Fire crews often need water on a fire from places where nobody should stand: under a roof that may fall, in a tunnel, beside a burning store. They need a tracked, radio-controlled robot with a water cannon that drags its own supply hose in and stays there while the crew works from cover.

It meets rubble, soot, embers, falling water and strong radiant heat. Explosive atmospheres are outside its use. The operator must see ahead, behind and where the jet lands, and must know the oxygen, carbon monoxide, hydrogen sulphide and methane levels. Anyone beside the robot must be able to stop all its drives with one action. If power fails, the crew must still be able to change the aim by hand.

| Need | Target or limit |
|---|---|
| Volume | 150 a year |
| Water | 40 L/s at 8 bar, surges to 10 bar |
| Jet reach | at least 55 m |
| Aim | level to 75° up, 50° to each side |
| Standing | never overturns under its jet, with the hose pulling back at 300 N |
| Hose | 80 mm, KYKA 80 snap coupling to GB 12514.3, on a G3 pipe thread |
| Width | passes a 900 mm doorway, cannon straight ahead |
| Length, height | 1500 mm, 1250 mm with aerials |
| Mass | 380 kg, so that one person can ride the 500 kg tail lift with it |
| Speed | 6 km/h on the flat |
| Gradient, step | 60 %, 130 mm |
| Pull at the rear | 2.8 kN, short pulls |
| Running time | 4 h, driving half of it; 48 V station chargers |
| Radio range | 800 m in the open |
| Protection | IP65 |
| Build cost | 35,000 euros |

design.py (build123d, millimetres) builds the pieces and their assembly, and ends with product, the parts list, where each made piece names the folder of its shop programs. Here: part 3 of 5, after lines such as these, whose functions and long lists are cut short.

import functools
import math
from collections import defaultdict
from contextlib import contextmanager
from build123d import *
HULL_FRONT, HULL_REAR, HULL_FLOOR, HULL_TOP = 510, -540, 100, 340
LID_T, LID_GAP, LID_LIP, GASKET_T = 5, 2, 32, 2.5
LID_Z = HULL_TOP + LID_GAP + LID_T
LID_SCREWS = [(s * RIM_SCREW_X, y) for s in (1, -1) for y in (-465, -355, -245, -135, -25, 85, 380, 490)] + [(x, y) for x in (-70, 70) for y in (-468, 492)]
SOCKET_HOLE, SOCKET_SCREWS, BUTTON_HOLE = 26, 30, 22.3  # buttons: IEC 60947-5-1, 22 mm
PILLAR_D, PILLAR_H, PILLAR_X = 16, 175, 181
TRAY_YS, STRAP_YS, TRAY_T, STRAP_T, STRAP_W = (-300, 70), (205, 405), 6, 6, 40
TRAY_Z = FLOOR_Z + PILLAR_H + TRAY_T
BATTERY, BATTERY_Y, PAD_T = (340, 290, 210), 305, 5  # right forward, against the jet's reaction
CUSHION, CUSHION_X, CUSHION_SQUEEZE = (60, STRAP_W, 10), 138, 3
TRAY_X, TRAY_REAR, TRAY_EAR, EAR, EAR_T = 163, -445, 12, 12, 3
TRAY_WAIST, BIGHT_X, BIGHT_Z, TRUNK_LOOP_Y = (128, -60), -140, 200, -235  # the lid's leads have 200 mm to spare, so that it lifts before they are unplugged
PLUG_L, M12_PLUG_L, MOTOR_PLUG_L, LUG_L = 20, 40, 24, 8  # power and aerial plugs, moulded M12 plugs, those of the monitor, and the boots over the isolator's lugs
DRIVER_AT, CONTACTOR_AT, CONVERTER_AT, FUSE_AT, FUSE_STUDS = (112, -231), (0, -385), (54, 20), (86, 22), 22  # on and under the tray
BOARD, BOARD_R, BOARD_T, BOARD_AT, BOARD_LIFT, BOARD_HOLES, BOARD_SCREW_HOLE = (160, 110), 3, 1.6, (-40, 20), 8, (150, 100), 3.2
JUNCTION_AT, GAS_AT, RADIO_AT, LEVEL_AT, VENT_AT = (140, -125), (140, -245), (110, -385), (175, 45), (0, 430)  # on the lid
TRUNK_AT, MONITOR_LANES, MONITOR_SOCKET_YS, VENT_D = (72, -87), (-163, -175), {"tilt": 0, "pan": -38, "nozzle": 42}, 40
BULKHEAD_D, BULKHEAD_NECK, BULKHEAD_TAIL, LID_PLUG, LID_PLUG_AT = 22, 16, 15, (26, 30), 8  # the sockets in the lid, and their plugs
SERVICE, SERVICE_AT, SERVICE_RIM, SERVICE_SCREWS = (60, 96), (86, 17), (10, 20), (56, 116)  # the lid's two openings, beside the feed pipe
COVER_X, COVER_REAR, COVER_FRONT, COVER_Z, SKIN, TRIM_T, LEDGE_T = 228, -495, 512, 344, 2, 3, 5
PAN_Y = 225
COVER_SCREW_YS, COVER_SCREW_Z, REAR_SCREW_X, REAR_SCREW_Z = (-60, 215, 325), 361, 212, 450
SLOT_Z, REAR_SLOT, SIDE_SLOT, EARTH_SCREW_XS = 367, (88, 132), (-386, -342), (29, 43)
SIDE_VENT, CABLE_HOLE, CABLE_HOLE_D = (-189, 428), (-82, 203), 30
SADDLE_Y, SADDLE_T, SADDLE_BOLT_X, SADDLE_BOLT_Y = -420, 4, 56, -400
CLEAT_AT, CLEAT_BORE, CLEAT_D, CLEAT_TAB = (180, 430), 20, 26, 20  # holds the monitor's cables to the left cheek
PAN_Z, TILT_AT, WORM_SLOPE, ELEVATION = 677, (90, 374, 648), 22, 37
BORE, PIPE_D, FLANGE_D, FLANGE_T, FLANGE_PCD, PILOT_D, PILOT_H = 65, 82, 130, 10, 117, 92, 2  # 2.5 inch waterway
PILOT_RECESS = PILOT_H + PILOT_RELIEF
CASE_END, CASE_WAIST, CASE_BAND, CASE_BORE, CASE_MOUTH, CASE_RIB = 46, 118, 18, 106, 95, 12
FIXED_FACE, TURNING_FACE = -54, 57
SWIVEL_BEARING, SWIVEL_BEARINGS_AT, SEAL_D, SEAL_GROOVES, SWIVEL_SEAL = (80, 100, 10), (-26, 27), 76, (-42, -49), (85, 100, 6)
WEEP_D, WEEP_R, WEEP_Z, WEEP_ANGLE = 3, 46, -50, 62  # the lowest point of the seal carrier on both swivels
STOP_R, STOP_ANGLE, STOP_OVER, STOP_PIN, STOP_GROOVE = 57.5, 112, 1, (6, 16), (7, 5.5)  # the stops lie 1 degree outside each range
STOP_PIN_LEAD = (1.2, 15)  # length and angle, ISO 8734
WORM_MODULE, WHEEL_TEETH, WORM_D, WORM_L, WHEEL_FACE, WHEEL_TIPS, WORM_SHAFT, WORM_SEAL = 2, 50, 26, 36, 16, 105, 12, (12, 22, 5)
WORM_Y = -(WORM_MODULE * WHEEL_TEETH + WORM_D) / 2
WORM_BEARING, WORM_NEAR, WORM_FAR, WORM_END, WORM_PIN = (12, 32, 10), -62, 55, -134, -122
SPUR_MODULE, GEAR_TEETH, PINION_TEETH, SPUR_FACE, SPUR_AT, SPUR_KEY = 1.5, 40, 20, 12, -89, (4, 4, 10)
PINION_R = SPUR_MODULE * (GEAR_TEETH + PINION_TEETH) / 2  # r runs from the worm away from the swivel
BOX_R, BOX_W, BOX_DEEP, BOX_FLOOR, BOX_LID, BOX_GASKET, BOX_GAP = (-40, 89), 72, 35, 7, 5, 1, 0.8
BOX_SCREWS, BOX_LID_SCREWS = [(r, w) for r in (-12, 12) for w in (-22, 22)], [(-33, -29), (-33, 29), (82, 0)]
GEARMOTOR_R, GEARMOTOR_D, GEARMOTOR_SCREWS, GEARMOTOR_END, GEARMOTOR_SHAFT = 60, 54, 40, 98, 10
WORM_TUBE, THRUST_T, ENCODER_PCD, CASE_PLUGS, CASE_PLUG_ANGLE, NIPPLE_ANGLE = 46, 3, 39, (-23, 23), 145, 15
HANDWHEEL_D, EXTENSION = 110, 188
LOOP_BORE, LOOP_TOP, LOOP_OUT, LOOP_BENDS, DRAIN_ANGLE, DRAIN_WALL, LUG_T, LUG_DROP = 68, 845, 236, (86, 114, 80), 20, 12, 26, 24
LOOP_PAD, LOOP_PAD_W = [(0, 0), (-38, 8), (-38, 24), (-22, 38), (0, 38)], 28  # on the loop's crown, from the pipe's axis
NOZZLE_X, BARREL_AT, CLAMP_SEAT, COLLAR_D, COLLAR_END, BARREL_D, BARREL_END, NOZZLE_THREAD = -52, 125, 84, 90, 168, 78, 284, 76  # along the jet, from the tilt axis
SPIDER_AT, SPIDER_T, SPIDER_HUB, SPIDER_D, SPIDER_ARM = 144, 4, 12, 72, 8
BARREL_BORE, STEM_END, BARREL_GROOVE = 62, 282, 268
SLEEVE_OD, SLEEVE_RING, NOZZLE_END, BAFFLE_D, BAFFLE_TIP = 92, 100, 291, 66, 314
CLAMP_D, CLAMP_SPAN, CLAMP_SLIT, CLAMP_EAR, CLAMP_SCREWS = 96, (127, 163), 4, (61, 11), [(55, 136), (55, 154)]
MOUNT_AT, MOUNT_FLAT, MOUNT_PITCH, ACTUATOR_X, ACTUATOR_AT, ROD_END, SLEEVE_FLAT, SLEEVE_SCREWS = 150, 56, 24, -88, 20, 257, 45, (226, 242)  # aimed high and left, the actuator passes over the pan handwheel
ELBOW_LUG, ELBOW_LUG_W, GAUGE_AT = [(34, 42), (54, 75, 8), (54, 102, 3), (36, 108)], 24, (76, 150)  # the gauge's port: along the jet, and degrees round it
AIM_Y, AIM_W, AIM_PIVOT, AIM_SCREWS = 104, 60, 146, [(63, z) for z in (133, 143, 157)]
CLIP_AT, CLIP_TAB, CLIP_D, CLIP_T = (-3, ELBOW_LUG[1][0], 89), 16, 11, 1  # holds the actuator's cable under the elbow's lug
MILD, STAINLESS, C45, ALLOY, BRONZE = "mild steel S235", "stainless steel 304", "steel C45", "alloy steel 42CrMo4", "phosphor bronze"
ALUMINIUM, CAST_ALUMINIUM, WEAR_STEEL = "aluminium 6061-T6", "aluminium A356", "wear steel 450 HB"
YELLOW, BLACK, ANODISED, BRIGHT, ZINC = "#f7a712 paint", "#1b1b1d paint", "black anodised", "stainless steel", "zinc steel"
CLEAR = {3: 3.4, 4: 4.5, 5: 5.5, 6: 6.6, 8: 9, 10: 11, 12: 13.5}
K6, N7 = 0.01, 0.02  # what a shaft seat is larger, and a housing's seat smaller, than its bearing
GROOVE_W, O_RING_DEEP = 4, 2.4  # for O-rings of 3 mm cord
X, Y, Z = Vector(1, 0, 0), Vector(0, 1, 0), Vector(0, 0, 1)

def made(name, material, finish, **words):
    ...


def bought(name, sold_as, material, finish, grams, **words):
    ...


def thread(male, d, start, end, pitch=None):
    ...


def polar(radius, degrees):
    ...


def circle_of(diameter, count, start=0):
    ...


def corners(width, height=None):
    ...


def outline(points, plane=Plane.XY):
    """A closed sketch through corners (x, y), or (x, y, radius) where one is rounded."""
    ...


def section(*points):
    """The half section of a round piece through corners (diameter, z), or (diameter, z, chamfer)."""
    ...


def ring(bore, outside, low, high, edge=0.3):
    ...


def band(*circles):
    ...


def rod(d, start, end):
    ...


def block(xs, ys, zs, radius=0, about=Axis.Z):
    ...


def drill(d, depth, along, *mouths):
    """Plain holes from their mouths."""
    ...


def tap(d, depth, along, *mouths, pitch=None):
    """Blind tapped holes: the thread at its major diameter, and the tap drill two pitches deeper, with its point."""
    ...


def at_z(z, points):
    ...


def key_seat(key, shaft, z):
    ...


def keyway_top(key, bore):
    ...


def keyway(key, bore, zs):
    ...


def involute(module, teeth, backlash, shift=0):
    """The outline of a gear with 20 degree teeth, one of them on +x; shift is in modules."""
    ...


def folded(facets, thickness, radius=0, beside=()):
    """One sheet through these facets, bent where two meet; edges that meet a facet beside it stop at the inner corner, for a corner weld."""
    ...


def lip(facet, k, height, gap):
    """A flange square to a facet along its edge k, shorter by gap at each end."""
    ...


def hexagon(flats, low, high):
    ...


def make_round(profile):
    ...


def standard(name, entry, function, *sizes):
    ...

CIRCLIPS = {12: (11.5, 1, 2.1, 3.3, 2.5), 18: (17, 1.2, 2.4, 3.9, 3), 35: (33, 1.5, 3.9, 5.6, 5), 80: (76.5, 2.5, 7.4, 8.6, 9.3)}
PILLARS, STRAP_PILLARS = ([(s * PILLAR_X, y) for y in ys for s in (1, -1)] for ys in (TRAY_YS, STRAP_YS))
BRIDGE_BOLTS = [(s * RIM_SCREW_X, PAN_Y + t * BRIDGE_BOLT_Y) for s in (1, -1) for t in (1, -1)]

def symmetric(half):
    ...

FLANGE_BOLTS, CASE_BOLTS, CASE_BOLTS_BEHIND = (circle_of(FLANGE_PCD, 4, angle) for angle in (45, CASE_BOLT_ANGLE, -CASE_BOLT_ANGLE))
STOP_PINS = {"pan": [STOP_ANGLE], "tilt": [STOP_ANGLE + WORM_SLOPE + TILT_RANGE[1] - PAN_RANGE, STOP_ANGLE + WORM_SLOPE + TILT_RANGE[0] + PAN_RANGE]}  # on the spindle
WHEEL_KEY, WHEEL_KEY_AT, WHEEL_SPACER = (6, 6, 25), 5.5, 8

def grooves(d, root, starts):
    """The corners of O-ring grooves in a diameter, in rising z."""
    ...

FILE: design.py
@made("Spindle", STAINLESS, YELLOW)
def make_spindle():
    seat, low, high = SWIVEL_BEARING[0] + K6, SWIVEL_BEARINGS_AT[0], SWIVEL_BEARINGS_AT[1] + SWIVEL_BEARING[2]
    clip, mouth, gland = CIRCLIPS[SWIVEL_BEARING[0]][0], TURNING_FACE + PILOT_H, TURNING_FACE + PILOT_RECESS - O_RING_DEEP
    with BuildPart() as spindle:
        revolve(section((BORE, FIXED_FACE + 1, 0.5), (SEAL_D, FIXED_FACE + 1, 1), *grooves(SEAL_D, 71.2, SEAL_GROOVES), (SEAL_D, low - 8), (seat, low - 8, 1), (seat, low - 2.6), (clip, low - 2.6), (clip, low), (seat, low),
                        (seat, high), (SWIVEL_SEAL[0], high, 0.6), (SWIVEL_SEAL[0], TURNING_FACE - FLANGE_T), (FLANGE_D, TURNING_FACE - FLANGE_T, 1), (FLANGE_D, TURNING_FACE, 1), (PILOT_D, TURNING_FACE), (PILOT_D, mouth, 0.5),
                        (77, mouth), (77, gland), (BORE, gland)), Axis.Z)
        key_seat(WHEEL_KEY, SWIVEL_BEARING[0], WHEEL_KEY_AT)
        drill(6, FLANGE_T, -Z, *at_z(TURNING_FACE, FLANGE_BOLTS))
        drill(STOP_PIN[0] - N7, FLANGE_T, -Z, *[(*polar(STOP_R, angle), TURNING_FACE) for pins in STOP_PINS.values() for angle in pins])
    return spindle.part


@bought("Stop pin", "hardened dowel pin {} m6 x {}, martensitic stainless steel C1, 460 to 560 HV, ISO 8734".format(*STOP_PIN), "stainless steel 420", BRIGHT, 3.5)
def make_stop_pin():  # runs in the case's groove, and stops handwheel and motor alike
    (d, length), (lead, angle) = STOP_PIN, STOP_PIN_LEAD
    return make_round(section((0, 0), (d, 0, 0.6), (d, length - lead), (d - 2 * lead * math.tan(math.radians(angle)), length), (0, length)))


SEAL_POCKET = SWIVEL_BEARINGS_AT[0] - 9
WEEP = [(Vector(*polar(WEEP_R, WEEP_ANGLE), SEAL_POCKET), -Z, SEAL_POCKET - WEEP_Z + WEEP_D / 2),
        (Vector(*polar(FLANGE_D / 2, WEEP_ANGLE), WEEP_Z), Vector(polar(-1, WEEP_ANGLE)), FLANGE_D / 2 - WEEP_R)]  # mouth, way and depth of its two drillings


@made("Seal carrier", ALUMINIUM, YELLOW)
def make_seal_carrier():  # what seeps past the water seals runs out of the weep hole, where it shows, before it reaches the bearing
    low, high, mouth, pilot = SWIVEL_BEARINGS_AT[0], SWIVEL_BEARINGS_AT[0] + SWIVEL_BEARING[2] - 1, FIXED_FACE - PILOT_H, CASE_BORE - 0.05
    gland = FIXED_FACE - PILOT_RECESS + O_RING_DEEP
    with BuildPart() as carrier:
        revolve(section((SEAL_D + 0.2, gland), (86, gland), (86, mouth), (PILOT_D, mouth, 0.5), (PILOT_D, FIXED_FACE), (FLANGE_D, FIXED_FACE, 1), (FLANGE_D, -CASE_END, 1), (pilot, -CASE_END),
                        (pilot, high, 0.5), (SWIVEL_BEARING[1] - N7, high, 0.5), (SWIVEL_BEARING[1] - N7, low), (96, low), (96, SEAL_POCKET), (SEAL_D + 0.2, SEAL_POCKET, 1)), Axis.Z)
        drill(CLEAR[6], -CASE_END - FIXED_FACE, Z, *at_z(FIXED_FACE, CASE_BOLTS))
        for mouth, way, depth in WEEP:
            drill(WEEP_D, depth, way, mouth)
    return carrier.part


WORM_LEAD = math.pi * WORM_MODULE
LEAD_ANGLE = math.degrees(math.atan(WORM_MODULE / WORM_D))  # 4.4 degrees: it locks itself
WHEEL_BACKLASH, SPUR_BACKLASH = 0.3, 0.12
WHEEL_BORE = SWIVEL_BEARING[0] + 0.1  # it passes over the lower bearing's seat


def throat(z):
    """The wheel's teeth at z from its middle, where they rise to wrap the worm and lean with its thread."""
    hob = WORM_D / 2 + 1  # a little larger than the worm, which crowns the teeth
    round_worm = math.asin(z / hob)
    rise = hob * (1 - math.cos(round_worm))
    return Pos(0, 0, z) * Rot(0, 0, math.degrees(round_worm) / WHEEL_TEETH) * involute(WORM_MODULE, WHEEL_TEETH, WHEEL_BACKLASH, rise / WORM_MODULE)


# No stock wheel has this hub and bore, and the shop's hob cuts no throat: a gear maker turns and hobs it to this drawing.
@bought("Worm wheel", "worm wheel cut to drawing by a gear maker, throated, module 2, 50 teeth, for a 26 mm worm with one right-hand start, CuSn12, bore 80 with keyway", BRONZE, "bronze", 560)
def make_worm_wheel():  # touches the worm along lines: 290 MPa under the jet's 83 N m, 390 at the peak
    half, hub_end, reach = WHEEL_FACE / 2, SWIVEL_BEARINGS_AT[1] - WHEEL_SPACER, WORM_D / 2 - WORM_MODULE
    with BuildPart() as wheel:
        loft([throat(half * k / 3) for k in range(-3, 4)])
        add(rod(WHEEL_TIPS, (0, 0, -half), (0, 0, half)), mode=Mode.INTERSECT)
        Torus(-WORM_Y, reach, mode=Mode.SUBTRACT)
        revolve(section((0, half), (92, half), (92, hub_end, 1), (0, hub_end)), Axis.Z)
        drill(WHEEL_BORE, hub_end + half, Z, (0, 0, -half))
        keyway(WHEEL_KEY, SWIVEL_BEARING[0], (-CASE_END, CASE_END))
    return wheel.part


@made("Wheel spacer", STAINLESS, BRIGHT)
def make_wheel_spacer():
    return make_round(ring(WHEEL_BORE + 0.1, 87, 0, WHEEL_SPACER))


WORM_ROOT, WORM_TIP, WORM_STUB = WORM_D - 2.5 * WORM_MODULE, WORM_D + 2 * WORM_MODULE, WORM_FAR + THRUST_T + 14
WORM_GAP = WORM_LEAD / 2 - 2.5 * WORM_MODULE * math.tan(math.radians(20))  # the groove's width at its root


WORM_SEATS, WORM_JOURNAL = [(WORM_NEAR, WORM_NEAR + WORM_BEARING[2]), (WORM_FAR - WORM_BEARING[2], WORM_FAR)], WORM_SHAFT - 0.02


def worm_section(stock=0):
    """With the stock, on the diameter, that the bearing seats and the seal's journal keep for grinding."""
    (_, near), (far, _) = WORM_SEATS
    half, d, seat, clip = WORM_L / 2, WORM_JOURNAL + stock, WORM_SHAFT + K6 + stock, CIRCLIPS[WORM_SHAFT][0]
    return section((0, WORM_END), (d, WORM_END, 0.5), (d, SPUR_AT - 1.1), (clip, SPUR_AT - 1.1), (clip, SPUR_AT), (d, SPUR_AT), (d, WORM_NEAR - 1), (seat, WORM_NEAR), (seat, near), (18, near), (18, -half), (WORM_TIP, -half, 2), (WORM_TIP, half, 2),
                   (18, half), (18, far), (seat, far), (seat, WORM_FAR, 0.5), (8, WORM_FAR), (8, WORM_STUB, 0.5), (0, WORM_STUB))


@made("Worm", ALLOY, "bright steel")
def make_worm():  # z is its axis; one start, right-handed
    wide = WORM_GAP / 2 + (WORM_TIP - WORM_ROOT + 1) / 2 * math.tan(math.radians(20))
    gap = outline([(WORM_ROOT / 2, -WORM_GAP / 2), (WORM_TIP / 2 + 0.5, -wide), (WORM_TIP / 2 + 0.5, wide), (WORM_ROOT / 2, WORM_GAP / 2)], Plane.XZ)
    turn = Solid.sweep(gap.face(), Wire([Edge.make_helix(WORM_LEAD, WORM_LEAD, WORM_D / 2)]), is_frenet=True)
    with BuildPart() as worm:
        revolve(worm_section(), Axis.Z)
        for k in range(-4, 4):
            add(Pos(0, 0, k * WORM_LEAD) * turn, mode=Mode.SUBTRACT)
        key_seat(SPUR_KEY, WORM_SHAFT, SPUR_AT + SPUR_FACE / 2 + 1)
        drill(4, WORM_SHAFT, X, (-WORM_SHAFT / 2, 0, WORM_PIN))
    return worm.part


@made("Thrust plate", STAINLESS, BRIGHT)
def make_thrust_plate():  # backs the worm's far bearing against the 2 kN that the jet puts on it
    with BuildPart() as plate:
        add(rod(WORM_TUBE, (0, 0, 0), (0, 0, THRUST_T)))
        drill(22, THRUST_T, Z, (0, 0))
        drill(CLEAR[3], THRUST_T, Z, *circle_of(ENCODER_PCD, 3))
    return plate.part


def spur_section(teeth, bore, hub, end):
    tips = SPUR_MODULE * (teeth + 2)
    return section((bore, SPUR_AT, 0.3), (tips, SPUR_AT), (tips, SPUR_AT + SPUR_FACE), (hub, SPUR_AT + SPUR_FACE), (hub, end - 2), (hub - 4, end), (bore, end, 0.3))


def spur_body(teeth, bore, hub, end, key):
    revolve(spur_section(teeth, bore, hub, end), Axis.Z)
    add(rod(FLANGE_D, (0, 0, SPUR_AT), (0, 0, SPUR_AT + SPUR_FACE)), mode=Mode.SUBTRACT)
    extrude(Pos(0, 0, SPUR_AT) * involute(SPUR_MODULE, teeth, SPUR_BACKLASH), amount=SPUR_FACE, dir=Z)
    drill(bore, SPUR_FACE, Z, (0, 0, SPUR_AT))
    keyway(key, bore, (SPUR_AT, end))


GEAR, PINION = (GEAR_TEETH, WORM_SHAFT + 0.02, 22, WORM_NEAR), (PINION_TEETH, GEARMOTOR_SHAFT + 0.02, 20, WORM_NEAR - BOX_FLOOR - 1)
PINION_KEY = (3, 3, 14)


@made("Spur gear", C45, "blackened steel")
def make_spur_gear():
    with BuildPart() as gear:
        spur_body(*GEAR, SPUR_KEY)
    return gear.part


@made("Pinion", C45, "blackened steel")
def make_pinion():
    with BuildPart() as pinion:
        spur_body(*PINION, PINION_KEY)
    return pinion.part

# The gear box and the gearmotor have z = 0 on the case's near face, the lid on its own underside, all with z pointing away from the case, and x = r.
GEARMOTOR_BOLTS = [(GEARMOTOR_R + a, b) for a, b in corners(GEARMOTOR_SCREWS)]
BOX_POCKET = [(-33, -32.5, 32), (85.5, -32.5, 8), (85.5, -13, 5.5), (74, -9, 6), (74, 9, 6), (85.5, 13, 5.5), (85.5, 32.5, 8), (-33, 32.5, 32)]


def box_outline():
    return outline([(BOX_R[0], -BOX_W / 2, 3), (BOX_R[1], -BOX_W / 2, 10), (BOX_R[1], BOX_W / 2, 10), (BOX_R[0], BOX_W / 2, 3)])


@made("Gear box", ALUMINIUM, YELLOW)
def make_gear_box():
    with BuildPart() as box:
        extrude(box_outline(), amount=BOX_DEEP)
        extrude(outline(BOX_POCKET, Plane.XY.offset(BOX_FLOOR)), amount=BOX_DEEP, mode=Mode.SUBTRACT)
        drill(25, BOX_FLOOR, Z, (0, 0))
        drill(18, BOX_FLOOR, Z, (PINION_R, 0))
        drill(CLEAR[5], BOX_FLOOR, Z, *BOX_SCREWS)
        drill(CLEAR[4], BOX_FLOOR, Z, *GEARMOTOR_BOLTS)
        tap(4, 12, -Z, *at_z(BOX_DEEP, BOX_LID_SCREWS))
    return box.part


@made("Gear box lid", "aluminium 5052-H32", YELLOW)
def make_gear_box_lid():  # the box is packed with grease
    with BuildPart() as lid:
        extrude(box_outline(), amount=BOX_LID)
        drill(WORM_SEAL[1], BOX_LID, Z, (0, 0))
        drill(CLEAR[4], BOX_LID, Z, *BOX_LID_SCREWS)
    return lid.part


@made("Gear box gasket", "rubber NBR", "black rubber")
def make_gear_box_gasket():
    with BuildPart() as gasket:
        extrude(box_outline(), amount=BOX_GASKET)
        extrude(outline(BOX_POCKET), amount=BOX_GASKET, mode=Mode.SUBTRACT)
        drill(CLEAR[4], BOX_GASKET, Z, *BOX_LID_SCREWS)
    return gasket.part


GEARMOTOR = "DC gear motor 24 V 140 W, 7.3 A, 300 rpm, 3.6 N m, offset spur head 54, with socket and plug, IP65"
GEARMOTOR_L, GEARHEAD_L = GEARMOTOR_END - WORM_NEAR, 50
GEARMOTOR_PLUG = Plane((GEARMOTOR_R, -GEARMOTOR_D / 2 - MOTOR_PLUG_L, -GEARHEAD_L / 2), z_dir=-Y)


@bought("Gearmotor case", GEARMOTOR, "steel", "black plastic", 1700, threads=[thread(False, 4, (*p, 0), (*p, -10)) for p in GEARMOTOR_BOLTS])
def make_gearmotor_case():
    half = GEARMOTOR_D / 2
    with BuildPart() as case:
        add(block((GEARMOTOR_R - half, GEARMOTOR_R + half), (-half, half), (0, -GEARHEAD_L), 4))
        add(block((GEARMOTOR_R - half - 2, GEARMOTOR_R + half + 2), (-half - 2, half + 2), (8 - GEARHEAD_L, -GEARHEAD_L), 8))
        add(Pos(GEARMOTOR_R, 0) * make_round(section((0, -GEARHEAD_L), (GEARMOTOR_D + 2, -GEARHEAD_L), (GEARMOTOR_D + 2, 4 - GEARMOTOR_L, 4), (30, 4 - GEARMOTOR_L), (28, -GEARMOTOR_L), (0, -GEARMOTOR_L))))
        add([rod(17.9, (PINION_R, 0, 0), (PINION_R, 0, 4)), GEARMOTOR_PLUG * make_plug(12, MOTOR_PLUG_L)])
        drill(GEARMOTOR_SHAFT + 0.1, 24, -Z, (PINION_R, 0, 4))
        drill(4, 10, -Z, *GEARMOTOR_BOLTS)
    return case.part


@bought("Gearmotor shaft", GEARMOTOR, "steel", "bright steel", 30)
def make_gearmotor_shaft():  # placed like the pinion
    with BuildPart() as shaft:
        add(rod(GEARMOTOR_SHAFT, (0, 0, SPUR_AT), (0, 0, WORM_NEAR + 19.9)))
        add(block((0, keyway_top(PINION_KEY, GEARMOTOR_SHAFT) - 0.3), (-1.5, 1.5), (SPUR_AT + 2, SPUR_AT + 2 + PINION_KEY[2])))
    return shaft.part


ENCODER = "absolute multi-turn encoder 38 mm, blind hollow shaft 8 with clamp ring, CAN, 24 V, IP67"


@bought("Encoder case", ENCODER, "aluminium", "black plastic", 130)
def make_encoder_case():
    with BuildPart() as case:
        revolve(section((20, 0), (46, 0), (46, 4), (32, 4), (32, 14), (41, 14, 1), (41, 47, 2), (0, 47), (0, 20), (14.2, 20), (14.2, 1), (20, 1)), Axis.Z)
        drill(CLEAR[3], 4, Z, *circle_of(ENCODER_PCD, 3))
        drill(7, 43, Z, *at_z(4, circle_of(ENCODER_PCD, 3)))
    return case.part


@bought("Encoder hub", ENCODER, "steel", "bright steel", 15)
def make_encoder_hub():
    return make_round(section((8, 2), (14, 2), (14, 19.9), (0, 19.9), (0, 16), (8, 16)))


@bought("Handwheel", "two-spoke handwheel 110 mm with fold-away handle, bore 12, cross-drilled", "PA6-GF30", "black plastic", 190)
def make_handwheel():  # z = 0 at its cross pin
    r = HANDWHEEL_D / 2
    with BuildPart() as wheel:
        revolve(outline([(r - 12, 14, 5), (r, 14, 5), (r, 32, 5), (r - 12, 32, 5)], Plane.XZ), Axis.Z)
        revolve(section((0, -12), (24, -12, 1), (28, 16), (0, 16)), Axis.Z)
        extrude(outline(symmetric([(12, 4), (r - 6, 17), (r - 6, 27), (12, 20)]), Plane.XZ), amount=12, both=True)
        add(Plane((r - 10, 0, 26), z_dir=-X) * make_round(section((0, 0), (15, 0), (19, 52, 3), (0, 52))))  # the handle, folded
        drill(WORM_SHAFT + 0.02, 25, Z, (0, 0, -12))
        drill(4, 30, X, (-15, 0, 0))
    return wheel.part


@bought("Spring pin", "roll pin 4 x 20", "spring steel", "oiled spring steel", 1.2)
def make_spring_pin():
    return make_round(section((2.4, -10), (4, -10, 0.4), (4, 10, 0.4), (2.4, 10)))


@made("Handwheel shaft", STAINLESS, BRIGHT)
def make_handwheel_shaft():  # z = 0 at the worm's cross pin
    d = WORM_SHAFT - 0.04
    with BuildPart() as shaft:
        revolve(section((0, 14), (WORM_SHAFT + 0.05, 14), (WORM_SHAFT + 0.05, -12, 0.5), (18, -12, 0.5), (18, 18), (d, 24), (d, EXTENSION + 12, 0.5), (0, EXTENSION + 12)), Axis.Z)
        drill(4, 20, X, (-10, 0, 0), (-10, 0, EXTENSION))
    return shaft.part


@made("Shaft bush", BRONZE, "nickel")
def make_shaft_bush():
    return make_round(section((WORM_SHAFT + 0.05, -16, 0.3), (20.04, -16, 0.5), (20.04, 0), (32, 0), (32, 6, 1), (WORM_SHAFT + 0.05, 6, 0.5)))


# ================================================================ loop, outlet elbow and nozzle
PAN = Plane((0, PAN_Y, PAN_Z))
TILT = Plane(TILT_AT, x_dir=(0, *polar(1, -WORM_SLOPE)), z_dir=-X)
JET = Plane((NOZZLE_X, *TILT_AT[1:]), x_dir=X, z_dir=(0, *polar(1, ELEVATION)))  # its y points down and forward
LOOP_START, LOOP_END = PAN.from_local_coords((0, 0, TURNING_FACE)), TILT.from_local_coords((0, 0, FIXED_FACE))
LOOP = [LOOP_START, Vector(0, PAN_Y, LOOP_TOP), Vector(LOOP_OUT, PAN_Y, LOOP_TOP), Vector(LOOP_OUT, *TILT_AT[1:]), LOOP_END]
LOOP_LEG = (LOOP[3] - LOOP[2]).normalized()
DRAIN_WAY = LOOP_LEG * polar(1, DRAIN_ANGLE)[0] + X * polar(1, DRAIN_ANGLE)[1]
DRAIN = LOOP[3] - (LOOP_LEG + X) * LOOP_BENDS[2] + DRAIN_WAY * (LOOP_BENDS[2] + PIPE_D / 2)
TILT_WORM = TILT.from_local_coords((0, WORM_Y, 0))
LUG = Plane(TILT_WORM - TILT.x_dir * ((TILT_WORM.Y - PAN_Y) / TILT.x_dir.Y + LUG_T / 2), x_dir=X, z_dir=-TILT.x_dir)
ELBOW_START = Vector(TILT_AT[0] - TURNING_FACE - NOZZLE_X, 0, 0)  # in the jet's frame, like all of the nozzle
ELBOW_BEND = ELBOW_START.X - FLANGE_T - 1


def pipe_run(d, points, radii):
    """A round bar along straights that meet square, bent at each corner."""
    ways = [(b - a).normalized() for a, b in zip(points, points[1:])]
    start, solids = points[0], []
    for corner, before, after, r in zip(points[1:], ways, ways[1:], radii):
        solids.append(rod(d, start, corner - before * r))
        solids.append(Solid.revolve(Face(Wire.make_circle(d / 2, Plane(corner - before * r, z_dir=before))), 90, Axis(corner + (after - before) * r, before.cross(after))))
        start = corner + after * r
    return [*solids, rod(d, start, points[-1])]


def pipe_flange(face):
    """A flange that lies behind this face, which looks along -z."""
    rim, neck = FLANGE_D / 2, PIPE_D / 2 - 0.4
    add(face * make_round(outline([(0, 0), (rim, 0), (rim, FLANGE_T, 1.5), (neck, FLANGE_T, 4), (neck, FLANGE_T + 5), (0, FLANGE_T + 5)], Plane.XZ)))


def pipe_flange_holes(face, bolts):
    drill(PILOT_D + 0.1, PILOT_RECESS, face.z_dir, face.origin)
    drill(CLEAR[6], FLANGE_T, face.z_dir, *[face.from_local_coords(p) for p in bolts])


LOOP_FACES = [Plane(LOOP_START), Plane(LOOP_END, x_dir=TILT.x_dir, z_dir=X)]
ELBOW_FACE = Plane(ELBOW_START, x_dir=Z, z_dir=-X)
ELBOW = [ELBOW_START, Vector(), Vector(0, 0, BARREL_AT)]
GAUGE_PORT = Plane((*polar(PIPE_D / 2, GAUGE_AT[1]), GAUGE_AT[0]), z_dir=(*polar(1, GAUGE_AT[1]), 0))


def loop_blank():
    x, low = LUG.origin.X, LUG.origin.Z - LUG_DROP
    with BuildPart() as lug:
        extrude(outline([(x - 17, LOOP_TOP - 30), (x - 17, low, 16), (x + 17, low, 16), (x + 17, LOOP_TOP - 30)], Plane.XZ.offset(-PAN_Y)), amount=30, both=True)
        add(LUG * block((-30, 30), (-80, 80), (0, -LUG_T)), mode=Mode.INTERSECT)
    with BuildPart() as blank:
        add(pipe_run(PIPE_D, LOOP, LOOP_BENDS))
        for face in LOOP_FACES:
            pipe_flange(face)
        add(lug.part)
        extrude(outline([(PAN_Y + y, LOOP_TOP + z) for y, z in LOOP_PAD], Plane.YZ.offset(x - LOOP_PAD_W / 2)), amount=LOOP_PAD_W, dir=X)
    return blank.part


def drain_boss():  # it stands inward, where the core can form it
    return Plane(DRAIN, z_dir=-DRAIN_WAY) * make_round(section((0, 5), (28, 5), (22, DRAIN_WALL), (0, DRAIN_WALL)))


@made("Loop", CAST_ALUMINIUM, YELLOW)
def make_loop():
    with BuildPart() as loop:
        add(loop_blank())
        add(pipe_run(LOOP_BORE, LOOP, LOOP_BENDS), mode=Mode.SUBTRACT)
        add(drain_boss())
        for face, bolts in zip(LOOP_FACES, (FLANGE_BOLTS, CASE_BOLTS_BEHIND)):
            pipe_flange_holes(face, bolts)
        drill(20, LUG_T, -LUG.z_dir, LUG.origin)
        drill(12, DRAIN_WALL + 3, -DRAIN_WAY, DRAIN + DRAIN_WAY)
    return loop.part


@bought("Drain valve", "automatic drain valve M12, brass, shuts under pressure", "brass", YELLOW, 130, threads=[thread(True, 12, (0, 0, 0), (0, 0, -DRAIN_WALL))])
def make_drain_valve():  # empties the loop's low bend after use
    with BuildPart() as valve:
        revolve(section((0, -DRAIN_WALL), (12, -DRAIN_WALL, 1), (12, 0), (33, 0, 1), (33, 24, 3), (0, 24)), Axis.Z)
        add(hexagon(19, 24, 32))
    return valve.part


def elbow_blank():
    with BuildPart() as blank:
        add(pipe_run(PIPE_D, ELBOW, [ELBOW_BEND]))
        pipe_flange(ELBOW_FACE)
        extrude(outline([(0, ELBOW_LUG[0][1]), *ELBOW_LUG, (0, ELBOW_LUG[-1][1])], Plane.YZ), amount=ELBOW_LUG_W / 2, both=True)
    return blank.part


def elbow_spigot():
    return [(BORE, SPIDER_AT), (NOZZLE_THREAD, SPIDER_AT, 1), (NOZZLE_THREAD, BARREL_AT + GROOVE_W), (71.4, BARREL_AT + GROOVE_W), (71.4, BARREL_AT), (BORE, BARREL_AT)]


@made("Outlet elbow", CAST_ALUMINIUM, YELLOW, threads=[thread(True, NOZZLE_THREAD, (0, 0, BARREL_AT + GROOVE_W), (0, 0, SPIDER_AT), 1.5)])
def make_outlet_elbow():
    with BuildPart() as elbow:
        add(elbow_blank())
        add(pipe_run(BORE, ELBOW, [ELBOW_BEND]), mode=Mode.SUBTRACT)
        revolve(section(*elbow_spigot()), Axis.Z)
        pipe_flange_holes(ELBOW_FACE, FLANGE_BOLTS)
        drill(6, 12, -GAUGE_PORT.z_dir, GAUGE_PORT.origin)
        tap(4, 9, -Y, CLIP_AT)
    return elbow.part


MOUNT_SIDES = [s * MOUNT_PITCH / 2 for s in (1, -1)]


def barrel_section():
    mouth = NOZZLE_THREAD + 0.4
    return section((mouth, BARREL_AT, 0.5), (CLAMP_SEAT - 0.05, BARREL_AT, 1), (CLAMP_SEAT - 0.05, CLAMP_SPAN[1]), (COLLAR_D, CLAMP_SPAN[1], 0.5), (COLLAR_D, COLLAR_END, 1), (BARREL_D, COLLAR_END),
                   *grooves(BARREL_D, 73, [BARREL_GROOVE]), (BARREL_D, BARREL_END, 1), (BARREL_BORE, BARREL_END, 2),
                   (BARREL_BORE, SPIDER_AT + SPIDER_T), (SPIDER_D + 0.2, SPIDER_AT + SPIDER_T), (SPIDER_D + 0.2, SPIDER_AT), (mouth, SPIDER_AT), (mouth, SPIDER_AT - 4),
                   (NOZZLE_THREAD, SPIDER_AT - 4), (NOZZLE_THREAD, BARREL_AT + 5), (mouth, BARREL_AT + 5))


@made("Nozzle barrel", ALUMINIUM, ANODISED, threads=[thread(False, NOZZLE_THREAD, (0, 0, BARREL_AT + 5), (0, 0, SPIDER_AT - 4), 1.5)])
def make_nozzle_barrel():
    with BuildPart() as barrel:
        revolve(barrel_section(), Axis.Z)
    return barrel.part


def clamp_outline():
    """The ring with its ears, the actuator's pad and the camera's fin."""
    (ear_x, ear_y), pad, fin = CLAMP_EAR, MOUNT_PITCH / 2 + 7, AIM_SCREWS[0][0] + 7
    with BuildSketch() as flat:
        Circle(CLAMP_D / 2)
        add([outline([(0, -ear_y), (ear_x, -ear_y, 2), (ear_x, ear_y, 2), (0, ear_y)]), outline([(0, pad), (-MOUNT_FLAT, pad), (-MOUNT_FLAT, -pad), (0, -pad)]), outline(symmetric([(4, 0), (4, fin)]))])
        fillet([v for v in flat.vertices() if abs(math.hypot(v.X, v.Y) - CLAMP_D / 2) < 0.01], 4.5)
    return flat.sketch


@made("Nozzle clamp", ALUMINIUM, ANODISED)
def make_nozzle_clamp():  # turned until the camera hangs plumb, wherever the barrel's thread has stopped, and then drawn tight
    (low, high), ear = CLAMP_SPAN, CLAMP_EAR[1]
    with BuildPart() as clamp:
        extrude(Pos(0, 0, low) * clamp_outline(), amount=high - low)
        drill(CLAMP_SEAT, high - low, Z, (0, 0, low))
        add(block((0, CLAMP_D), (-CLAMP_SLIT / 2, CLAMP_SLIT / 2), CLAMP_SPAN), mode=Mode.SUBTRACT)
        drill(CLEAR[5], ear, -Y, *[(x, 0, z) for x, z in CLAMP_SCREWS])
        drill(5, ear, Y, *[(x, 0, z) for x, z in CLAMP_SCREWS])
        tap(5, 8.5, X, *[(-MOUNT_FLAT, a, MOUNT_AT) for a in MOUNT_SIDES])
        drill(4, 8, X, *[(-4, y, z) for y, z in AIM_SCREWS])
    return clamp.part


def spider_section():
    return section((CLEAR[8], 0), (SPIDER_D, 0, 0.3), (SPIDER_D, SPIDER_T, 0.3), (BARREL_BORE - 1, SPIDER_T), (20, SPIDER_HUB), (CLEAR[8], SPIDER_HUB))


def spider_windows():
    with BuildSketch() as windows:
        Circle(BARREL_BORE / 2)
        Circle(10, mode=Mode.SUBTRACT)
        with PolarLocations(SPIDER_D / 4, 3):
            Rectangle(SPIDER_D / 2, SPIDER_ARM, mode=Mode.SUBTRACT)
        fillet(windows.vertices(), 6.5)
    return windows.sketch


@made("Spider", STAINLESS, BRIGHT)
def make_spider():  # its arms deepen toward the hub, for the 2.7 kN of water on the baffle
    with BuildPart() as spider:
        revolve(spider_section(), Axis.Z)
        extrude(spider_windows(), amount=SPIDER_HUB, dir=Z, mode=Mode.SUBTRACT)
    return spider.part


@made("Baffle stem", STAINLESS, BRIGHT)
def make_baffle_stem():
    foot = SPIDER_AT + SPIDER_HUB
    with BuildPart() as stem:
        revolve(section((0, foot), (14, foot, 0.5), (14, STEM_END, 0.5), (0, STEM_END)), Axis.Z)
        tap(8, 12, Z, (0, 0, foot))
        tap(6, 12, -Z, (0, 0, STEM_END))
    return stem.part


@made("Baffle", ALUMINIUM, ANODISED)
def make_baffle():  # a ring gap of 6 mm passes 40 L/s at 0.8 MPa, as a 120 degree fog that the sleeve, run forward, gathers into a jet
    return make_round(section((CLEAR[6], STEM_END), (14.1, STEM_END), (14.1, STEM_END - 4), (20, STEM_END - 4), (BAFFLE_D, NOZZLE_END), (BAFFLE_D, NOZZLE_END + 4), (50, NOZZLE_END + 5),
                              (13, BAFFLE_TIP), (CLEAR[6], BAFFLE_TIP)))


def sleeve_section():
    bore = BARREL_D + 0.2
    return section((bore, COLLAR_END, 1), (SLEEVE_OD, COLLAR_END, 1), (SLEEVE_OD, NOZZLE_END - 13), (SLEEVE_RING, NOZZLE_END - 13, 1), (SLEEVE_RING, NOZZLE_END, 1), (bore + 12, NOZZLE_END), (bore, NOZZLE_END - 4))


SLEEVE_NOTCHES, SLEEVE_LUG_END = circle_of(SLEEVE_RING + 12, 6, 30), ROD_END + 20


@made("Nozzle sleeve", ALUMINIUM, ANODISED)
def make_nozzle_sleeve():
    with BuildPart() as sleeve:
        revolve(sleeve_section(), Axis.Z)
        drill(19, 13, -Z, *at_z(NOZZLE_END, SLEEVE_NOTCHES))
        add(block((-SLEEVE_FLAT, -SLEEVE_OD), (-20, 20), (SLEEVE_SCREWS[0] - 8, SLEEVE_LUG_END)), mode=Mode.SUBTRACT)
        drill(5, 8, X, *[(-SLEEVE_FLAT, 0, z) for z in SLEEVE_SCREWS])
    return sleeve.part


@made("Sleeve lug", ALUMINIUM, ANODISED)
def make_sleeve_lug():
    foot, tip, heel = -SLEEVE_FLAT - 7, ACTUATOR_X - 10, SLEEVE_SCREWS[0] - 8
    with BuildPart() as lug:
        extrude(outline([(-SLEEVE_FLAT, heel), (-SLEEVE_FLAT, SLEEVE_LUG_END), (-SLEEVE_FLAT - 14, SLEEVE_LUG_END), (ACTUATOR_X + 8, ROD_END + 10, 6), (tip, ROD_END + 10, 3), (tip, ROD_END), (foot, ROD_END, 5.5), (foot, heel)], Plane.XZ), amount=9, both=True)
        drill(CLEAR[5], 7, X, *[(foot, 0, z) for z in SLEEVE_SCREWS])
        drill(CLEAR[6], 10, Z, (ACTUATOR_X, 0, ROD_END))
    return lug.part


ACTUATOR = "electric linear actuator 24 V 20 W, 400 N, 7 mm/s, stroke 20, lead screw, end switches, hand knob, with socket and plug, IP65"
ACTUATOR_PLUG = Plane((0, 18 + MOTOR_PLUG_L, 108), z_dir=Y)  # on the underside, away from the pan handwheel


@bought("Actuator body", ACTUATOR, "aluminium", "aluminium", 620)
def make_actuator_body():  # z = 0 at the end of its knob
    mount = MOUNT_AT - ACTUATOR_AT
    with BuildPart() as body:
        add(block((-18, 18), (-18, 18), (90, 194), 5))
        add(block((0, -MOUNT_FLAT - ACTUATOR_X), (-17, 17), (mount - 12, mount + 12)))
        extrude(Pos(0, 0, 66) * band((0, 0, 20), (0, -38, 19)), amount=26, dir=Z)
        add(Pos(0, -38) * make_round(section((0, 92), (35, 92), (35, 182, 1.5), (0, 182))))
        revolve(section((0, 28), (10, 28), (10, 48), (18, 48), (18, 66), (0, 66)), Axis.Z)
        add(ACTUATOR_PLUG * make_plug(12, MOTOR_PLUG_L))
        drill(18.1, 26, -Z, (0, 0, 194))
        drill(CLEAR[5], 18 - MOUNT_FLAT - ACTUATOR_X, X, *[(-18, a, mount) for a in MOUNT_SIDES])
        drill(9, 7, X, *[(-18, a, mount) for a in MOUNT_SIDES])
    return body.part


@bought("Actuator knob", ACTUATOR, "bakelite", "black plastic", 25)
def make_actuator_knob():
    return make_round(section((0, 0), (38, 0, 4), (38, 14, 3), (17, 16), (17, 36), (9.96, 36), (9.96, 28), (0, 28)))


ACTUATOR_L = ROD_END - ACTUATOR_AT


@bought("Actuator rod", ACTUATOR, "steel", "chrome", 80, threads=[thread(False, 6, (0, 0, ACTUATOR_L), (0, 0, ACTUATOR_L - 14))])
def make_actuator_rod():
    with BuildPart() as plunger:
        add(rod(18, (0, 0, 168), (0, 0, ACTUATOR_L)))
        drill(6, 14, -Z, (0, 0, ACTUATOR_L))
    return plunger.part


AIM_SIDE_HOLES = [[(s * (AIM_W / 2 - deep), AIM_Y, AIM_PIVOT) for deep in (0, 8)] for s in (1, -1)]


@bought("Aiming camera", "colour camera 12 V 4 W with infrared ring, IP67", "aluminium", "black plastic", 330, threads=[thread(False, 5, *ends) for ends in AIM_SIDE_HOLES])
def make_aiming_camera():
    with BuildPart() as camera:
        add(block((-AIM_W / 2, AIM_W / 2), (AIM_Y - 31, AIM_Y + 31), (108, 181), 16))
        chamfer(camera.edges().group_by(Axis.Z)[0], 8)
        add(block((-9, -4), (AIM_SCREWS[0][0] - 7, AIM_Y - 28), (AIM_SCREWS[0][1] - 5, 168)))
        add(rod(12, (0, AIM_Y + 12, 100), (0, AIM_Y + 12, 108)))
        for start, end in AIM_SIDE_HOLES:
            drill(5, 8, Vector(end) - Vector(start), start)
        drill(46, 4, -Z, (0, AIM_Y, 181))
        drill(CLEAR[4], 5, X, *[(-9, y, z) for y, z in AIM_SCREWS])
    return camera.part


@bought("Camera glass", "camera window with LED ring, 46 mm", "glass", "#59616b plastic", 12)
def make_camera_glass():
    return make_round(section((0, 0), (46, 0), (46, 2), (22, 2), (22, 3.5), (16, 3.5), (16, 2.5), (0, 3)))


# ================================================================ electrics, the tray that carries them, and the lid
UNITS = {}


def unit_screws(size):
    return corners(size[0] - 14, size[1] + EAR)


def plug_length(d):
    return M12_PLUG_L if d == 12 else PLUG_L


def socket_frame(size, face, a, b, d):
    """Where the lead leaves a plug: on the top at (a, b), or on a side face, a along it and b up."""
    x, y, z = size[0] / 2, size[1] / 2, size[2]
    at, out = {"top": ((a, b, z), Z), "+x": ((x, a, b), X), "-x": ((-x, a, b), -X), "+y": ((a, y, b), Y), "-y": ((a, -y, b), -Y)}[face]
    return Plane(Vector(at) + out * plug_length(d), z_dir=out)


def make_plug(d, length):
    """A keyed plug in its socket, with its screw collar; the lead leaves at z = 0."""
    return make_round(section((0, -length - 1), (d, -length - 1), (d, 2 - length), (d + 2, 2 - length), (d + 2, -length / 3, 0.6), (d - 1, -length / 3), (d - 1, 0), (0, 0)))


def add_plugs(size, sockets):
    add([socket_frame(size, *socket) * make_plug(socket[3], plug_length(socket[3])) for socket in sockets.values()])


def make_unit(size, sockets, fins):
    x, y = size[0] / 2, size[1] / 2
    with BuildPart() as case:
        add([block((-x, x), (-y, y), (0, size[2]), 4), block((-x, x), (-y - EAR, y + EAR), (0, EAR_T), 3)])
        add_plugs(size, sockets)
        if fins:
            add([block((a - 2.5, a + 2.5), (-y, y), (size[2] - 7, size[2])) for a in range(4 - 4 * fins, 4 * fins, 8)], mode=Mode.SUBTRACT)
        drill(CLEAR[4], EAR_T, Z, *unit_screws(size))
    return case.part


def unit(name, sold_as, material, finish, grams, size, sockets, fins=0):
    """A cased unit with two mounting ears; each socket is (face, a, b, diameter)"""
    UNITS[name] = size, sockets
    return standard(name, {"bought": sold_as, "material": material, "finish": finish, "grams": grams}, make_unit, size, sockets, fins)


unit("Motor driver", "brushless motor driver 48 V, 60 A, 150 A peak, CAN, encoder and enable inputs", "aluminium", "aluminium", 900, (90, 140, 42),
     {"plus": ("-y", -16, 19, 13), "minus": ("-y", 16, 19, 13), "phases": ("+y", 0, 13, 16), "sensors": ("+y", 0, 33, 10), "control": ("+y", -24, 22, 8)}, 10)
unit("Contactor", "sealed DC contactor 48 V 300 A, coil 24 V 2 W, with precharge, bus bars and taps on self-resetting breakers", "PA6", "black plastic", 950, (100, 90, 52),
     {"right plus": ("+x", 20, 19, 13), "right minus": ("+x", -20, 19, 13), "left plus": ("-x", -20, 19, 13), "left minus": ("-x", 20, 19, 13), "plus": ("-y", 28, 39, 15), "charge": ("-y", -28, 39, 13),
      "minus": ("+y", 0, 18, 15), "coil": ("+y", 0, 40, 8), "switched tap": ("+y", -24, 18, 10), "live tap": ("+y", 24, 18, 10)})
unit("Monitor converter", "DC-DC converter 48 V to 24 V 30 A, short-circuit proof, potted", "aluminium", "aluminium", 950, (100, 100, 42), {"in": ("-y", -30, 28, 10), "out": ("+y", 25, 28, 11)}, 11)
unit("Control converter", "DC-DC converter 48 V to 24 V 8 A and 12 V 10 A, short-circuit proof, potted", "aluminium", "aluminium", 820, (100, 100, 42), {"in": ("-y", 30, 28, 10), "out": ("+y", 0, 28, 10)}, 11)
unit("Main fuse", "bolt-down fuse 250 A 58 V DC in its covered holder", "PA6", "black plastic", 150, (66, 60, 30), {"in": ("-y", FUSE_STUDS / 2, 18, 15), "out": ("-y", -FUSE_STUDS / 2, 18, 15)})
unit("Junction box", "sealed M12 power and signal distribution box, 6 ways of 4 A, 24 V and 12 V, 12 A in all, IP67", "PA6", "grey plastic", 380, (70, 110, 36),
     {"trunk": ("top", 0, 38, 18), **{(s, row): ("top", 20 * s, 10 - 25 * row, 12) for s in (1, -1) for row in range(3)}})
unit("Gas module", "six-gas sensor module O2, CO, CO2, H2S, CH4, NH3, with pump 0.5 L/min, sample port and check-valve exhaust, 12 V 3 W, IP66", "aluminium", "grey paint", 650, (70, 80, 46),
     {"supply": ("top", 25, 20, 12), "sample": ("top", 22, -18, 7), "exhaust": ("-x", 0, 20, 7)})
unit("Sounder", "alarm sounder 24 V 3 W, 110 dB, IP66", "ABS", "red plastic", 260, (70, 80, 46), {"supply": ("top", -25, 20, 12)}, 4)
unit("Level sensor", "two-axis inclination sensor 24 V, CAN, IP67", "aluminium", ANODISED, 110, (40, 50, 24), {"supply": ("-y", 0, 13, 12)})
RADIO_SOCKETS = {"supply": ("top", 0, 16, 12), "rear aerial": ("top", 0, -40, 9)}
unit("Data radio", "data radio 12 V 2 W, range 1 km, IP65", "aluminium", "aluminium", 380, (70, 110, 26), RADIO_SOCKETS)
unit("Video radio", "four-channel video radio 12 V 10 W, with a fused supply in each camera socket, two aerials, range 1 km, IP65", "aluminium", "aluminium", 480, (70, 110, 26),
     {**RADIO_SOCKETS, "front aerial": ("top", 0, 40, 9), "rear camera": ("top", 15, -12, 12), "front camera": ("-x", 25, 13, 12), "aiming camera": ("-x", -15, 13, 12)})

on_top = lambda at, z, side=1: Plane((side * at[0], at[1], z))
under_tray = lambda at, side: Plane((side * at[0], at[1], TRAY_Z - TRAY_T), x_dir=-X, z_dir=-Z)
TRAY_UNITS = [("Motor driver", on_top(DRIVER_AT, TRAY_Z)), ("Motor driver", on_top(DRIVER_AT, TRAY_Z, -1)), ("Contactor", on_top(CONTACTOR_AT, TRAY_Z)), ("Main fuse", on_top(FUSE_AT, TRAY_Z)),
              ("Control converter", under_tray(CONVERTER_AT, 1)), ("Monitor converter", under_tray(CONVERTER_AT, -1))]
LID_UNITS = [("Junction box", on_top(JUNCTION_AT, LID_Z)), ("Junction box", on_top(JUNCTION_AT, LID_Z, -1)), ("Gas module", on_top(GAS_AT, LID_Z)), ("Sounder", on_top(GAS_AT, LID_Z, -1)),
             ("Data radio", on_top(RADIO_AT, LID_Z)), ("Video radio", on_top(RADIO_AT, LID_Z, -1)), ("Level sensor", on_top(LEVEL_AT, LID_Z))]
BOARD_SCREWS = [(BOARD_AT[0] + a, BOARD_AT[1] + b) for a, b in corners(*BOARD_HOLES)]
FUSE_DROP, MINUS_DROP, MOTOR_DROPS, BRAKE_DROP, BRAKE_HOLE_D = -64, -280, (-101, -82), -58, 20  # where leads pass down through the tray

# The board's plugs: the place along its edge, the way that the lead leaves, the pins and the Molex family.
MICRO_FIT, MINI_FIT = (3, 8.92, 4.6, 2.14), (4.2, 13.9, 6.6, 0)  # pitch, pin 1 and the pegs behind the mouth, and the pegs inside the end pins
BOARD_PLUGS = {"monitor supply": (-20, Y, 8, MINI_FIT), "tilt": (28, -X, 8, MINI_FIT), "pan": (-2, -X, 8, MINI_FIT), "nozzle": (-32, -X, 2, MICRO_FIT), "control supply": (55, Y, 4, MICRO_FIT),
               **{name: (along, -Y, pins, MICRO_FIT) for name, along, pins in (("left driver", -64, 4), ("left brake", -52, 2), ("left box", -32, 10), ("tether", -14, 4), ("contactor", -2, 2),
                                                                               ("stop", 10, 4), ("right driver", 23, 4), ("right brake", 42, 2), ("right box", 58, 10))}}
BLADE_FUSE_AT = (BOARD_PLUGS["monitor supply"][0], 21.5)
BRAKE_HOLES = [(BOARD_AT[0] + BOARD_PLUGS[f"{side} brake"][0], BRAKE_DROP) for side in ("right", "left")]


def screws_of(units):
    return [list(place.from_local_coords(p))[:2] for name, place in units for p in unit_screws(UNITS[name][0])]


@made("Tray", "aluminium 5052-H32", "aluminium")
def make_tray():  # spreads the heat of drivers and converters
    (rear, front), out = TRAY_YS, PILLAR_X + 9
    half = [(TRAY_X, TRAY_REAR, 6), (TRAY_X, rear - TRAY_EAR, 6), (out, rear - TRAY_EAR, 6), (out, rear + TRAY_EAR, 6), (TRAY_X, rear + TRAY_EAR, 6), (TRAY_X, TRAY_WAIST[1], 6), (*TRAY_WAIST, 6),
            (TRAY_WAIST[0], front - TRAY_EAR, 6), (out, front - TRAY_EAR, 6), (out, front + 2 * TRAY_EAR, 6)]
    windows = [((FUSE_AT[0], FUSE_DROP + 5), 44, 22), ((0, MINUS_DROP - 1), 72, 40), *[((s * (DRIVER_AT[0] + 8), MOTOR_DROPS[0] - 4), 36, 58) for s in (1, -1)]]
    with BuildPart() as tray:
        with BuildSketch():
            add(outline(symmetric(half)))
            for middle, width, length in windows:
                with Locations(middle):
                    RectangleRounded(width, length, 10, mode=Mode.SUBTRACT)
        extrude(amount=TRAY_T)
        drill(BRAKE_HOLE_D, TRAY_T, Z, *BRAKE_HOLES)
        drill(CLEAR[6], TRAY_T, Z, *PILLARS)
        drill(4, TRAY_T, Z, *screws_of(TRAY_UNITS))
        drill(3, TRAY_T, Z, *BOARD_SCREWS)
    return tray.part


def plug_seat(name):
    """A plug's mouth on the board's edge; its y points outward."""
    along, way = BOARD_PLUGS[name][:2]
    return Plane((way.X * BOARD[0] / 2, along) if way.X else (along, way.Y * BOARD[1] / 2), x_dir=way.cross(Z), z_dir=Z)


def plug_pegs(name):
    pins, (pitch, _, back, inside) = BOARD_PLUGS[name][2:]
    across_plug = [0] if pins <= 6 else [s * ((pins / 2 - 1) * pitch / 2 - inside) for s in (1, -1)]
    return [plug_seat(name).from_local_coords((a, -back)) for a in across_plug]


@made("Control board", "FR4", "green")
def make_control_board():
    with BuildPart() as board:
        with BuildSketch():
            RectangleRounded(*BOARD, BOARD_R)
        extrude(amount=BOARD_T)
        drill(BOARD_SCREW_HOLE, BOARD_T, Z, *corners(*BOARD_HOLES))
        drill(3, BOARD_T, Z, *[peg for name in BOARD_PLUGS for peg in plug_pegs(name)])
        drill(2.4, BOARD_T, Z, BLADE_FUSE_AT)  # the fuse holder's peg
    return board.part


@bought("Board standoff", "brass board pillar M3, 8 high, with stud", "brass", "brass", 1.8,
        threads=[thread(True, 3, (0, 0, 0), (0, 0, -5)), thread(False, 3, (0, 0, BOARD_LIFT), (0, 0, 2))])
def make_board_standoff():
    with BuildPart() as standoff:
        add([hexagon(5.5, 0, BOARD_LIFT), rod(3, (0, 0, 0), (0, 0, -5))])
        drill(3, 6, -Z, (0, 0, BOARD_LIFT))
    return standoff.part


BATTERY_SOCKETS = {"plus": ("-y", FUSE_AT[0] + FUSE_STUDS / 2, BATTERY[2] / 2, 15), "minus": ("-y", 0, BATTERY[2] / 2, 15)}


@bought("Battery", "lithium iron phosphate pack 48 V 100 Ah, 200 A, 400 A for 30 s, with protection board and thermistors, steel case", "steel", "#27427a paint", 48000)
def make_battery():
    x, y, z = BATTERY
    with BuildPart() as pack:
        add(block((-x / 2, x / 2), (-y / 2, y / 2), (0, z), 8))
        add_plugs(BATTERY, BATTERY_SOCKETS)
        add([block((-50, 50), (s * 60 - 15, s * 60 + 15), (z - 25, z), 10) for s in (1, -1)], mode=Mode.SUBTRACT)  # grips
    return pack.part


@made("Battery pad", "rubber EPDM", "black rubber")
def make_battery_pad():
    with BuildPart() as pad:
        with BuildSketch():
            RectangleRounded(BATTERY[0] - 20, BATTERY[1] - 40, 10)
            RectangleRounded(BATTERY[0] - 80, BATTERY[1] - 100, 10, mode=Mode.SUBTRACT)
        extrude(amount=PAD_T)
    return pad.part


@made("Battery cushion", "foam", "black rubber")
def make_battery_cushion():  # firm closed-cell foam, squeezed 30 %: 400 N each, and still 300 N on a pack that is 1 mm low
    with BuildPart() as cushion:
        with BuildSketch():
            RectangleRounded(*CUSHION[:2], 4)
        extrude(amount=CUSHION[2])
    return cushion.part


@made("Battery strap", MILD, ZINC)
def make_battery_strap():
    with BuildPart() as strap:
        add(block((-PILLAR_X - 9, PILLAR_X + 9), (-STRAP_W / 2, STRAP_W / 2), (0, STRAP_T), 6))
        drill(CLEAR[6], STRAP_T, Z, (PILLAR_X, 0), (-PILLAR_X, 0))
    return strap.part


LID_X, LID_UNDER = COVER_X - SKIN, LID_Z - LID_T
BULKHEADS = {"right box": TRUNK_AT, "left box": (-TRUNK_AT[0], TRUNK_AT[1]), **{name: (MONITOR_LANES[name == "nozzle"], y) for name, y in MONITOR_SOCKET_YS.items()}}
SADDLE_BOLTS, HATCHES = [(s * SADDLE_BOLT_X, SADDLE_BOLT_Y) for s in (1, -1)], [(s * SERVICE_AT[0], SERVICE_AT[1]) for s in (1, -1)]
HATCH_SCREWS, SERVICE_Z = [(x + a, y + b) for x, y in HATCHES for a, b in corners(*SERVICE_SCREWS)], LID_Z + LID_GAP + LID_T


def hatch_plate(thickness):
    with BuildSketch() as plate:
        RectangleRounded(*(side + 2 * rim for side, rim in zip(SERVICE, SERVICE_RIM)), 8)
    extrude(plate.sketch, amount=thickness)
    drill(CLEAR[5], thickness, Z, *corners(*SERVICE_SCREWS))


def hatch_opening(x, y, zs):
    return block((x - SERVICE[0] / 2, x + SERVICE[0] / 2), (y - SERVICE[1] / 2, y + SERVICE[1] / 2), zs, 8)


@made("Service hatch", MILD, BLACK)
def make_service_hatch():  # both lift out with the mid deck off: the right one lies over the main fuse, the left one over the board's blade fuse and monitor plugs
    with BuildPart() as hatch:
        hatch_plate(LID_T)
    return hatch.part


@made("Hatch gasket", "rubber EPDM", "black rubber")
def make_hatch_gasket():
    with BuildPart() as gasket:
        hatch_plate(GASKET_T)
        add(hatch_opening(0, 0, (0, GASKET_T)), mode=Mode.SUBTRACT)
    return gasket.part

@made("Lid", MILD, BLACK)
def make_lid():
    floor = [Vector(x, y, LID_UNDER) for x, y in ((-LID_X, COVER_REAR), (-LID_X, HULL_FRONT - 1), (LID_X, HULL_FRONT - 1), (LID_X, COVER_REAR))]
    with BuildPart() as lid:
        add(folded([floor, *[lip(floor, k, LID_LIP, 2 * LID_T) for k in (0, 2, 3)]], LID_T, LID_T))
        drill(CLEAR[6], LID_T, Z, *at_z(LID_UNDER, LID_SCREWS))
        drill(CLEAR[8], LID_T, Z, *at_z(LID_UNDER, BRIDGE_BOLTS))
        drill(BULKHEAD_D + 0.3, LID_T, Z, *at_z(LID_UNDER, BULKHEADS.values()))
        drill(VENT_D + 0.3, LID_T, Z, (*VENT_AT, LID_UNDER))
        add([hatch_opening(*p, (LID_UNDER, LID_Z)) for p in HATCHES], mode=Mode.SUBTRACT)
        drill(5, LID_T, Z, *at_z(LID_UNDER, SADDLE_BOLTS + HATCH_SCREWS))
        drill(4, LID_T, Z, *at_z(LID_UNDER, screws_of(LID_UNITS)))
        for s in (1, -1):
            drill(5, LID_T, -s * X, *[(s * LID_X, y, COVER_SCREW_Z) for y in COVER_SCREW_YS])
            drill(5, LID_T, Y, (s * REAR_SCREW_X, COVER_REAR, COVER_SCREW_Z))
        drill(5, LID_T, Y, *[(x, COVER_REAR, SLOT_Z) for x in (REAR_SLOT[1], *EARTH_SCREW_XS)])
    return lid.part


@bought("Lid socket", "coded bulkhead socket M22 x 1.5, rear mount with O-ring, 12 poles, 13 A, IP68", "brass", "nickel", 48, threads=[thread(True, BULKHEAD_D, (0, 0, 0), (0, 0, BULKHEAD_NECK), 1.5)])
def make_lid_socket():  # goes in from below with its lead and its board plug on, so that no plug passes a hole
    d, under = BULKHEAD_D, -LID_T
    return make_round(section((0, under - BULKHEAD_TAIL), (18, under - BULKHEAD_TAIL, 2), (18, under - 3), (28, under - 3, 0.5), (28, under), (d, under), (d, BULKHEAD_NECK, 0.8), (0, BULKHEAD_NECK)))


@bought("Lid plug", "coded cable plug with M22 x 1.5 collar, 12 poles, 13 A, IP68", "brass", "nickel", 52, threads=[thread(False, BULKHEAD_D, (0, 0, 0), (0, 0, BULKHEAD_NECK - LID_PLUG_AT), 1.5)])
def make_lid_plug():
    (d, length), deep = LID_PLUG, BULKHEAD_NECK - LID_PLUG_AT + 1
    return make_round(section((BULKHEAD_D, 0), (d, 0, 0.6), (d, length / 2, 0.6), (20, length / 2), (20, length - 6), (13, length), (0, length), (0, deep), (BULKHEAD_D, deep)))


@bought("Hull vent", "battery box vent M40 x 1.5: breathing membrane, IP68, and relief valve that opens at 50 mbar", "aluminium", "aluminium", 70, threads=[thread(True, VENT_D, (0, 0, 0), (0, 0, -12), 1.5)])
def make_hull_vent():  # evens out heating and quenching, and lets a venting cell's gas go
    with BuildPart() as vent:
        revolve(section((32, -12), (VENT_D, -12, 0.7), (VENT_D, 6), (50, 6), (50, 18, 2), (0, 18), (0, 6), (32, 6)), Axis.Z)
        add(hexagon(46, 0, 6))
        drill(32, 6, Z, (0, 0, 0))
        for x, y in circle_of(50, 8):
            drill(5, 8, (-x, -y, 0), (x, y, 11))
    return vent.part


@bought("Cable cleat", "rubber-lined P-clip DIN 3016, 20 mm, band 15, stainless", STAINLESS, BRIGHT, 14)
def make_cable_cleat():  # y is the cables' way
    with BuildPart() as cleat:
        add([rod(CLEAT_D, (0, -7.5, 0), (0, 7.5, 0)), block((-CLEAT_D / 2, 2 - CLEAT_D / 2), (-7.5, 7.5), (0, -CLEAT_TAB - 7))])
        drill(CLEAT_BORE, 15, Y, (0, -7.5, 0))
        drill(CLEAR[5], 2, X, (-CLEAT_D / 2, 0, -CLEAT_TAB))
    return cleat.part


@bought("Cable clip", "rubber-lined P-clip DIN 3016, 8 mm, band 12, stainless", STAINLESS, BRIGHT, 4)
def make_cable_clip():  # z is the cable's way
    eye = (-CLIP_TAB, CLIP_D / 2)
    with BuildPart() as clip:
        add([rod(CLIP_D, (*eye, -6), (*eye, 6)), block((-CLIP_TAB, 6), (0, CLIP_T), (-6, 6))])
        drill(8, 12, Z, (*eye, -6))
        drill(CLEAR[4], CLIP_T, Y, (0, 0, 0))
    return clip.part


@bought("Grommet", "slit rubber grommet for a 30 mm hole, 30 x 24, 2 mm panel", "rubber", "black rubber", 4.2, flexible=True)
def make_grommet():  # goes round the cables once their plugs are through the deck; its slit lies shut
    d = CABLE_HOLE_D
    return make_round(section((24, 2.2, 0.5), (37, 2.2, 0.9), (37, 0), (d, 0), (d, -SKIN), (37, -SKIN), (37, -SKIN - 2.2, 0.9), (24, -SKIN - 2.2, 0.5)))


@bought("Tray grommet", "push-in rubber cable bush for a 20 mm hole, bore 14, 6 mm panel", "rubber", "black rubber", 2.4, flexible=True)
def make_tray_grommet():  # the brake's plug passes through it
    d, under = BRAKE_HOLE_D, -TRAY_T
    return make_round(section((14, 2, 0.5), (26, 2, 0.9), (26, 0), (d, 0), (d, under), (d + 1, under), (d - 2, under - 2), (14, under - 2, 0.5)))


# ---------------------------------------------------------------- rear controls: z = 0 on the hull's outer face, y up
SOCKET_DEEP, ISOLATOR_HALF, CONTROL_LEAD = 30, 20, 22


def socket_body(flange):
    add(block((-flange / 2, flange / 2), (-flange / 2, flange / 2), (0, 3), 4))
    add(rod(SOCKET_HOLE - 0.5, (0, 0, 0), (0, 0, -SOCKET_DEEP)))
    drill(CLEAR[3], 3, Z, *corners(SOCKET_SCREWS))


@bought("Tether socket", "flange socket 7 poles for the wired handset, with rubber cap, IP67", "PA6", "black plastic", 45)
def make_tether_socket():
    with BuildPart() as socket:
        socket_body(38)
        revolve(section((0, 3), (27, 3), (27, 8), (32, 8), (32, 16, 3), (0, 16)), Axis.Z)
    return socket.part
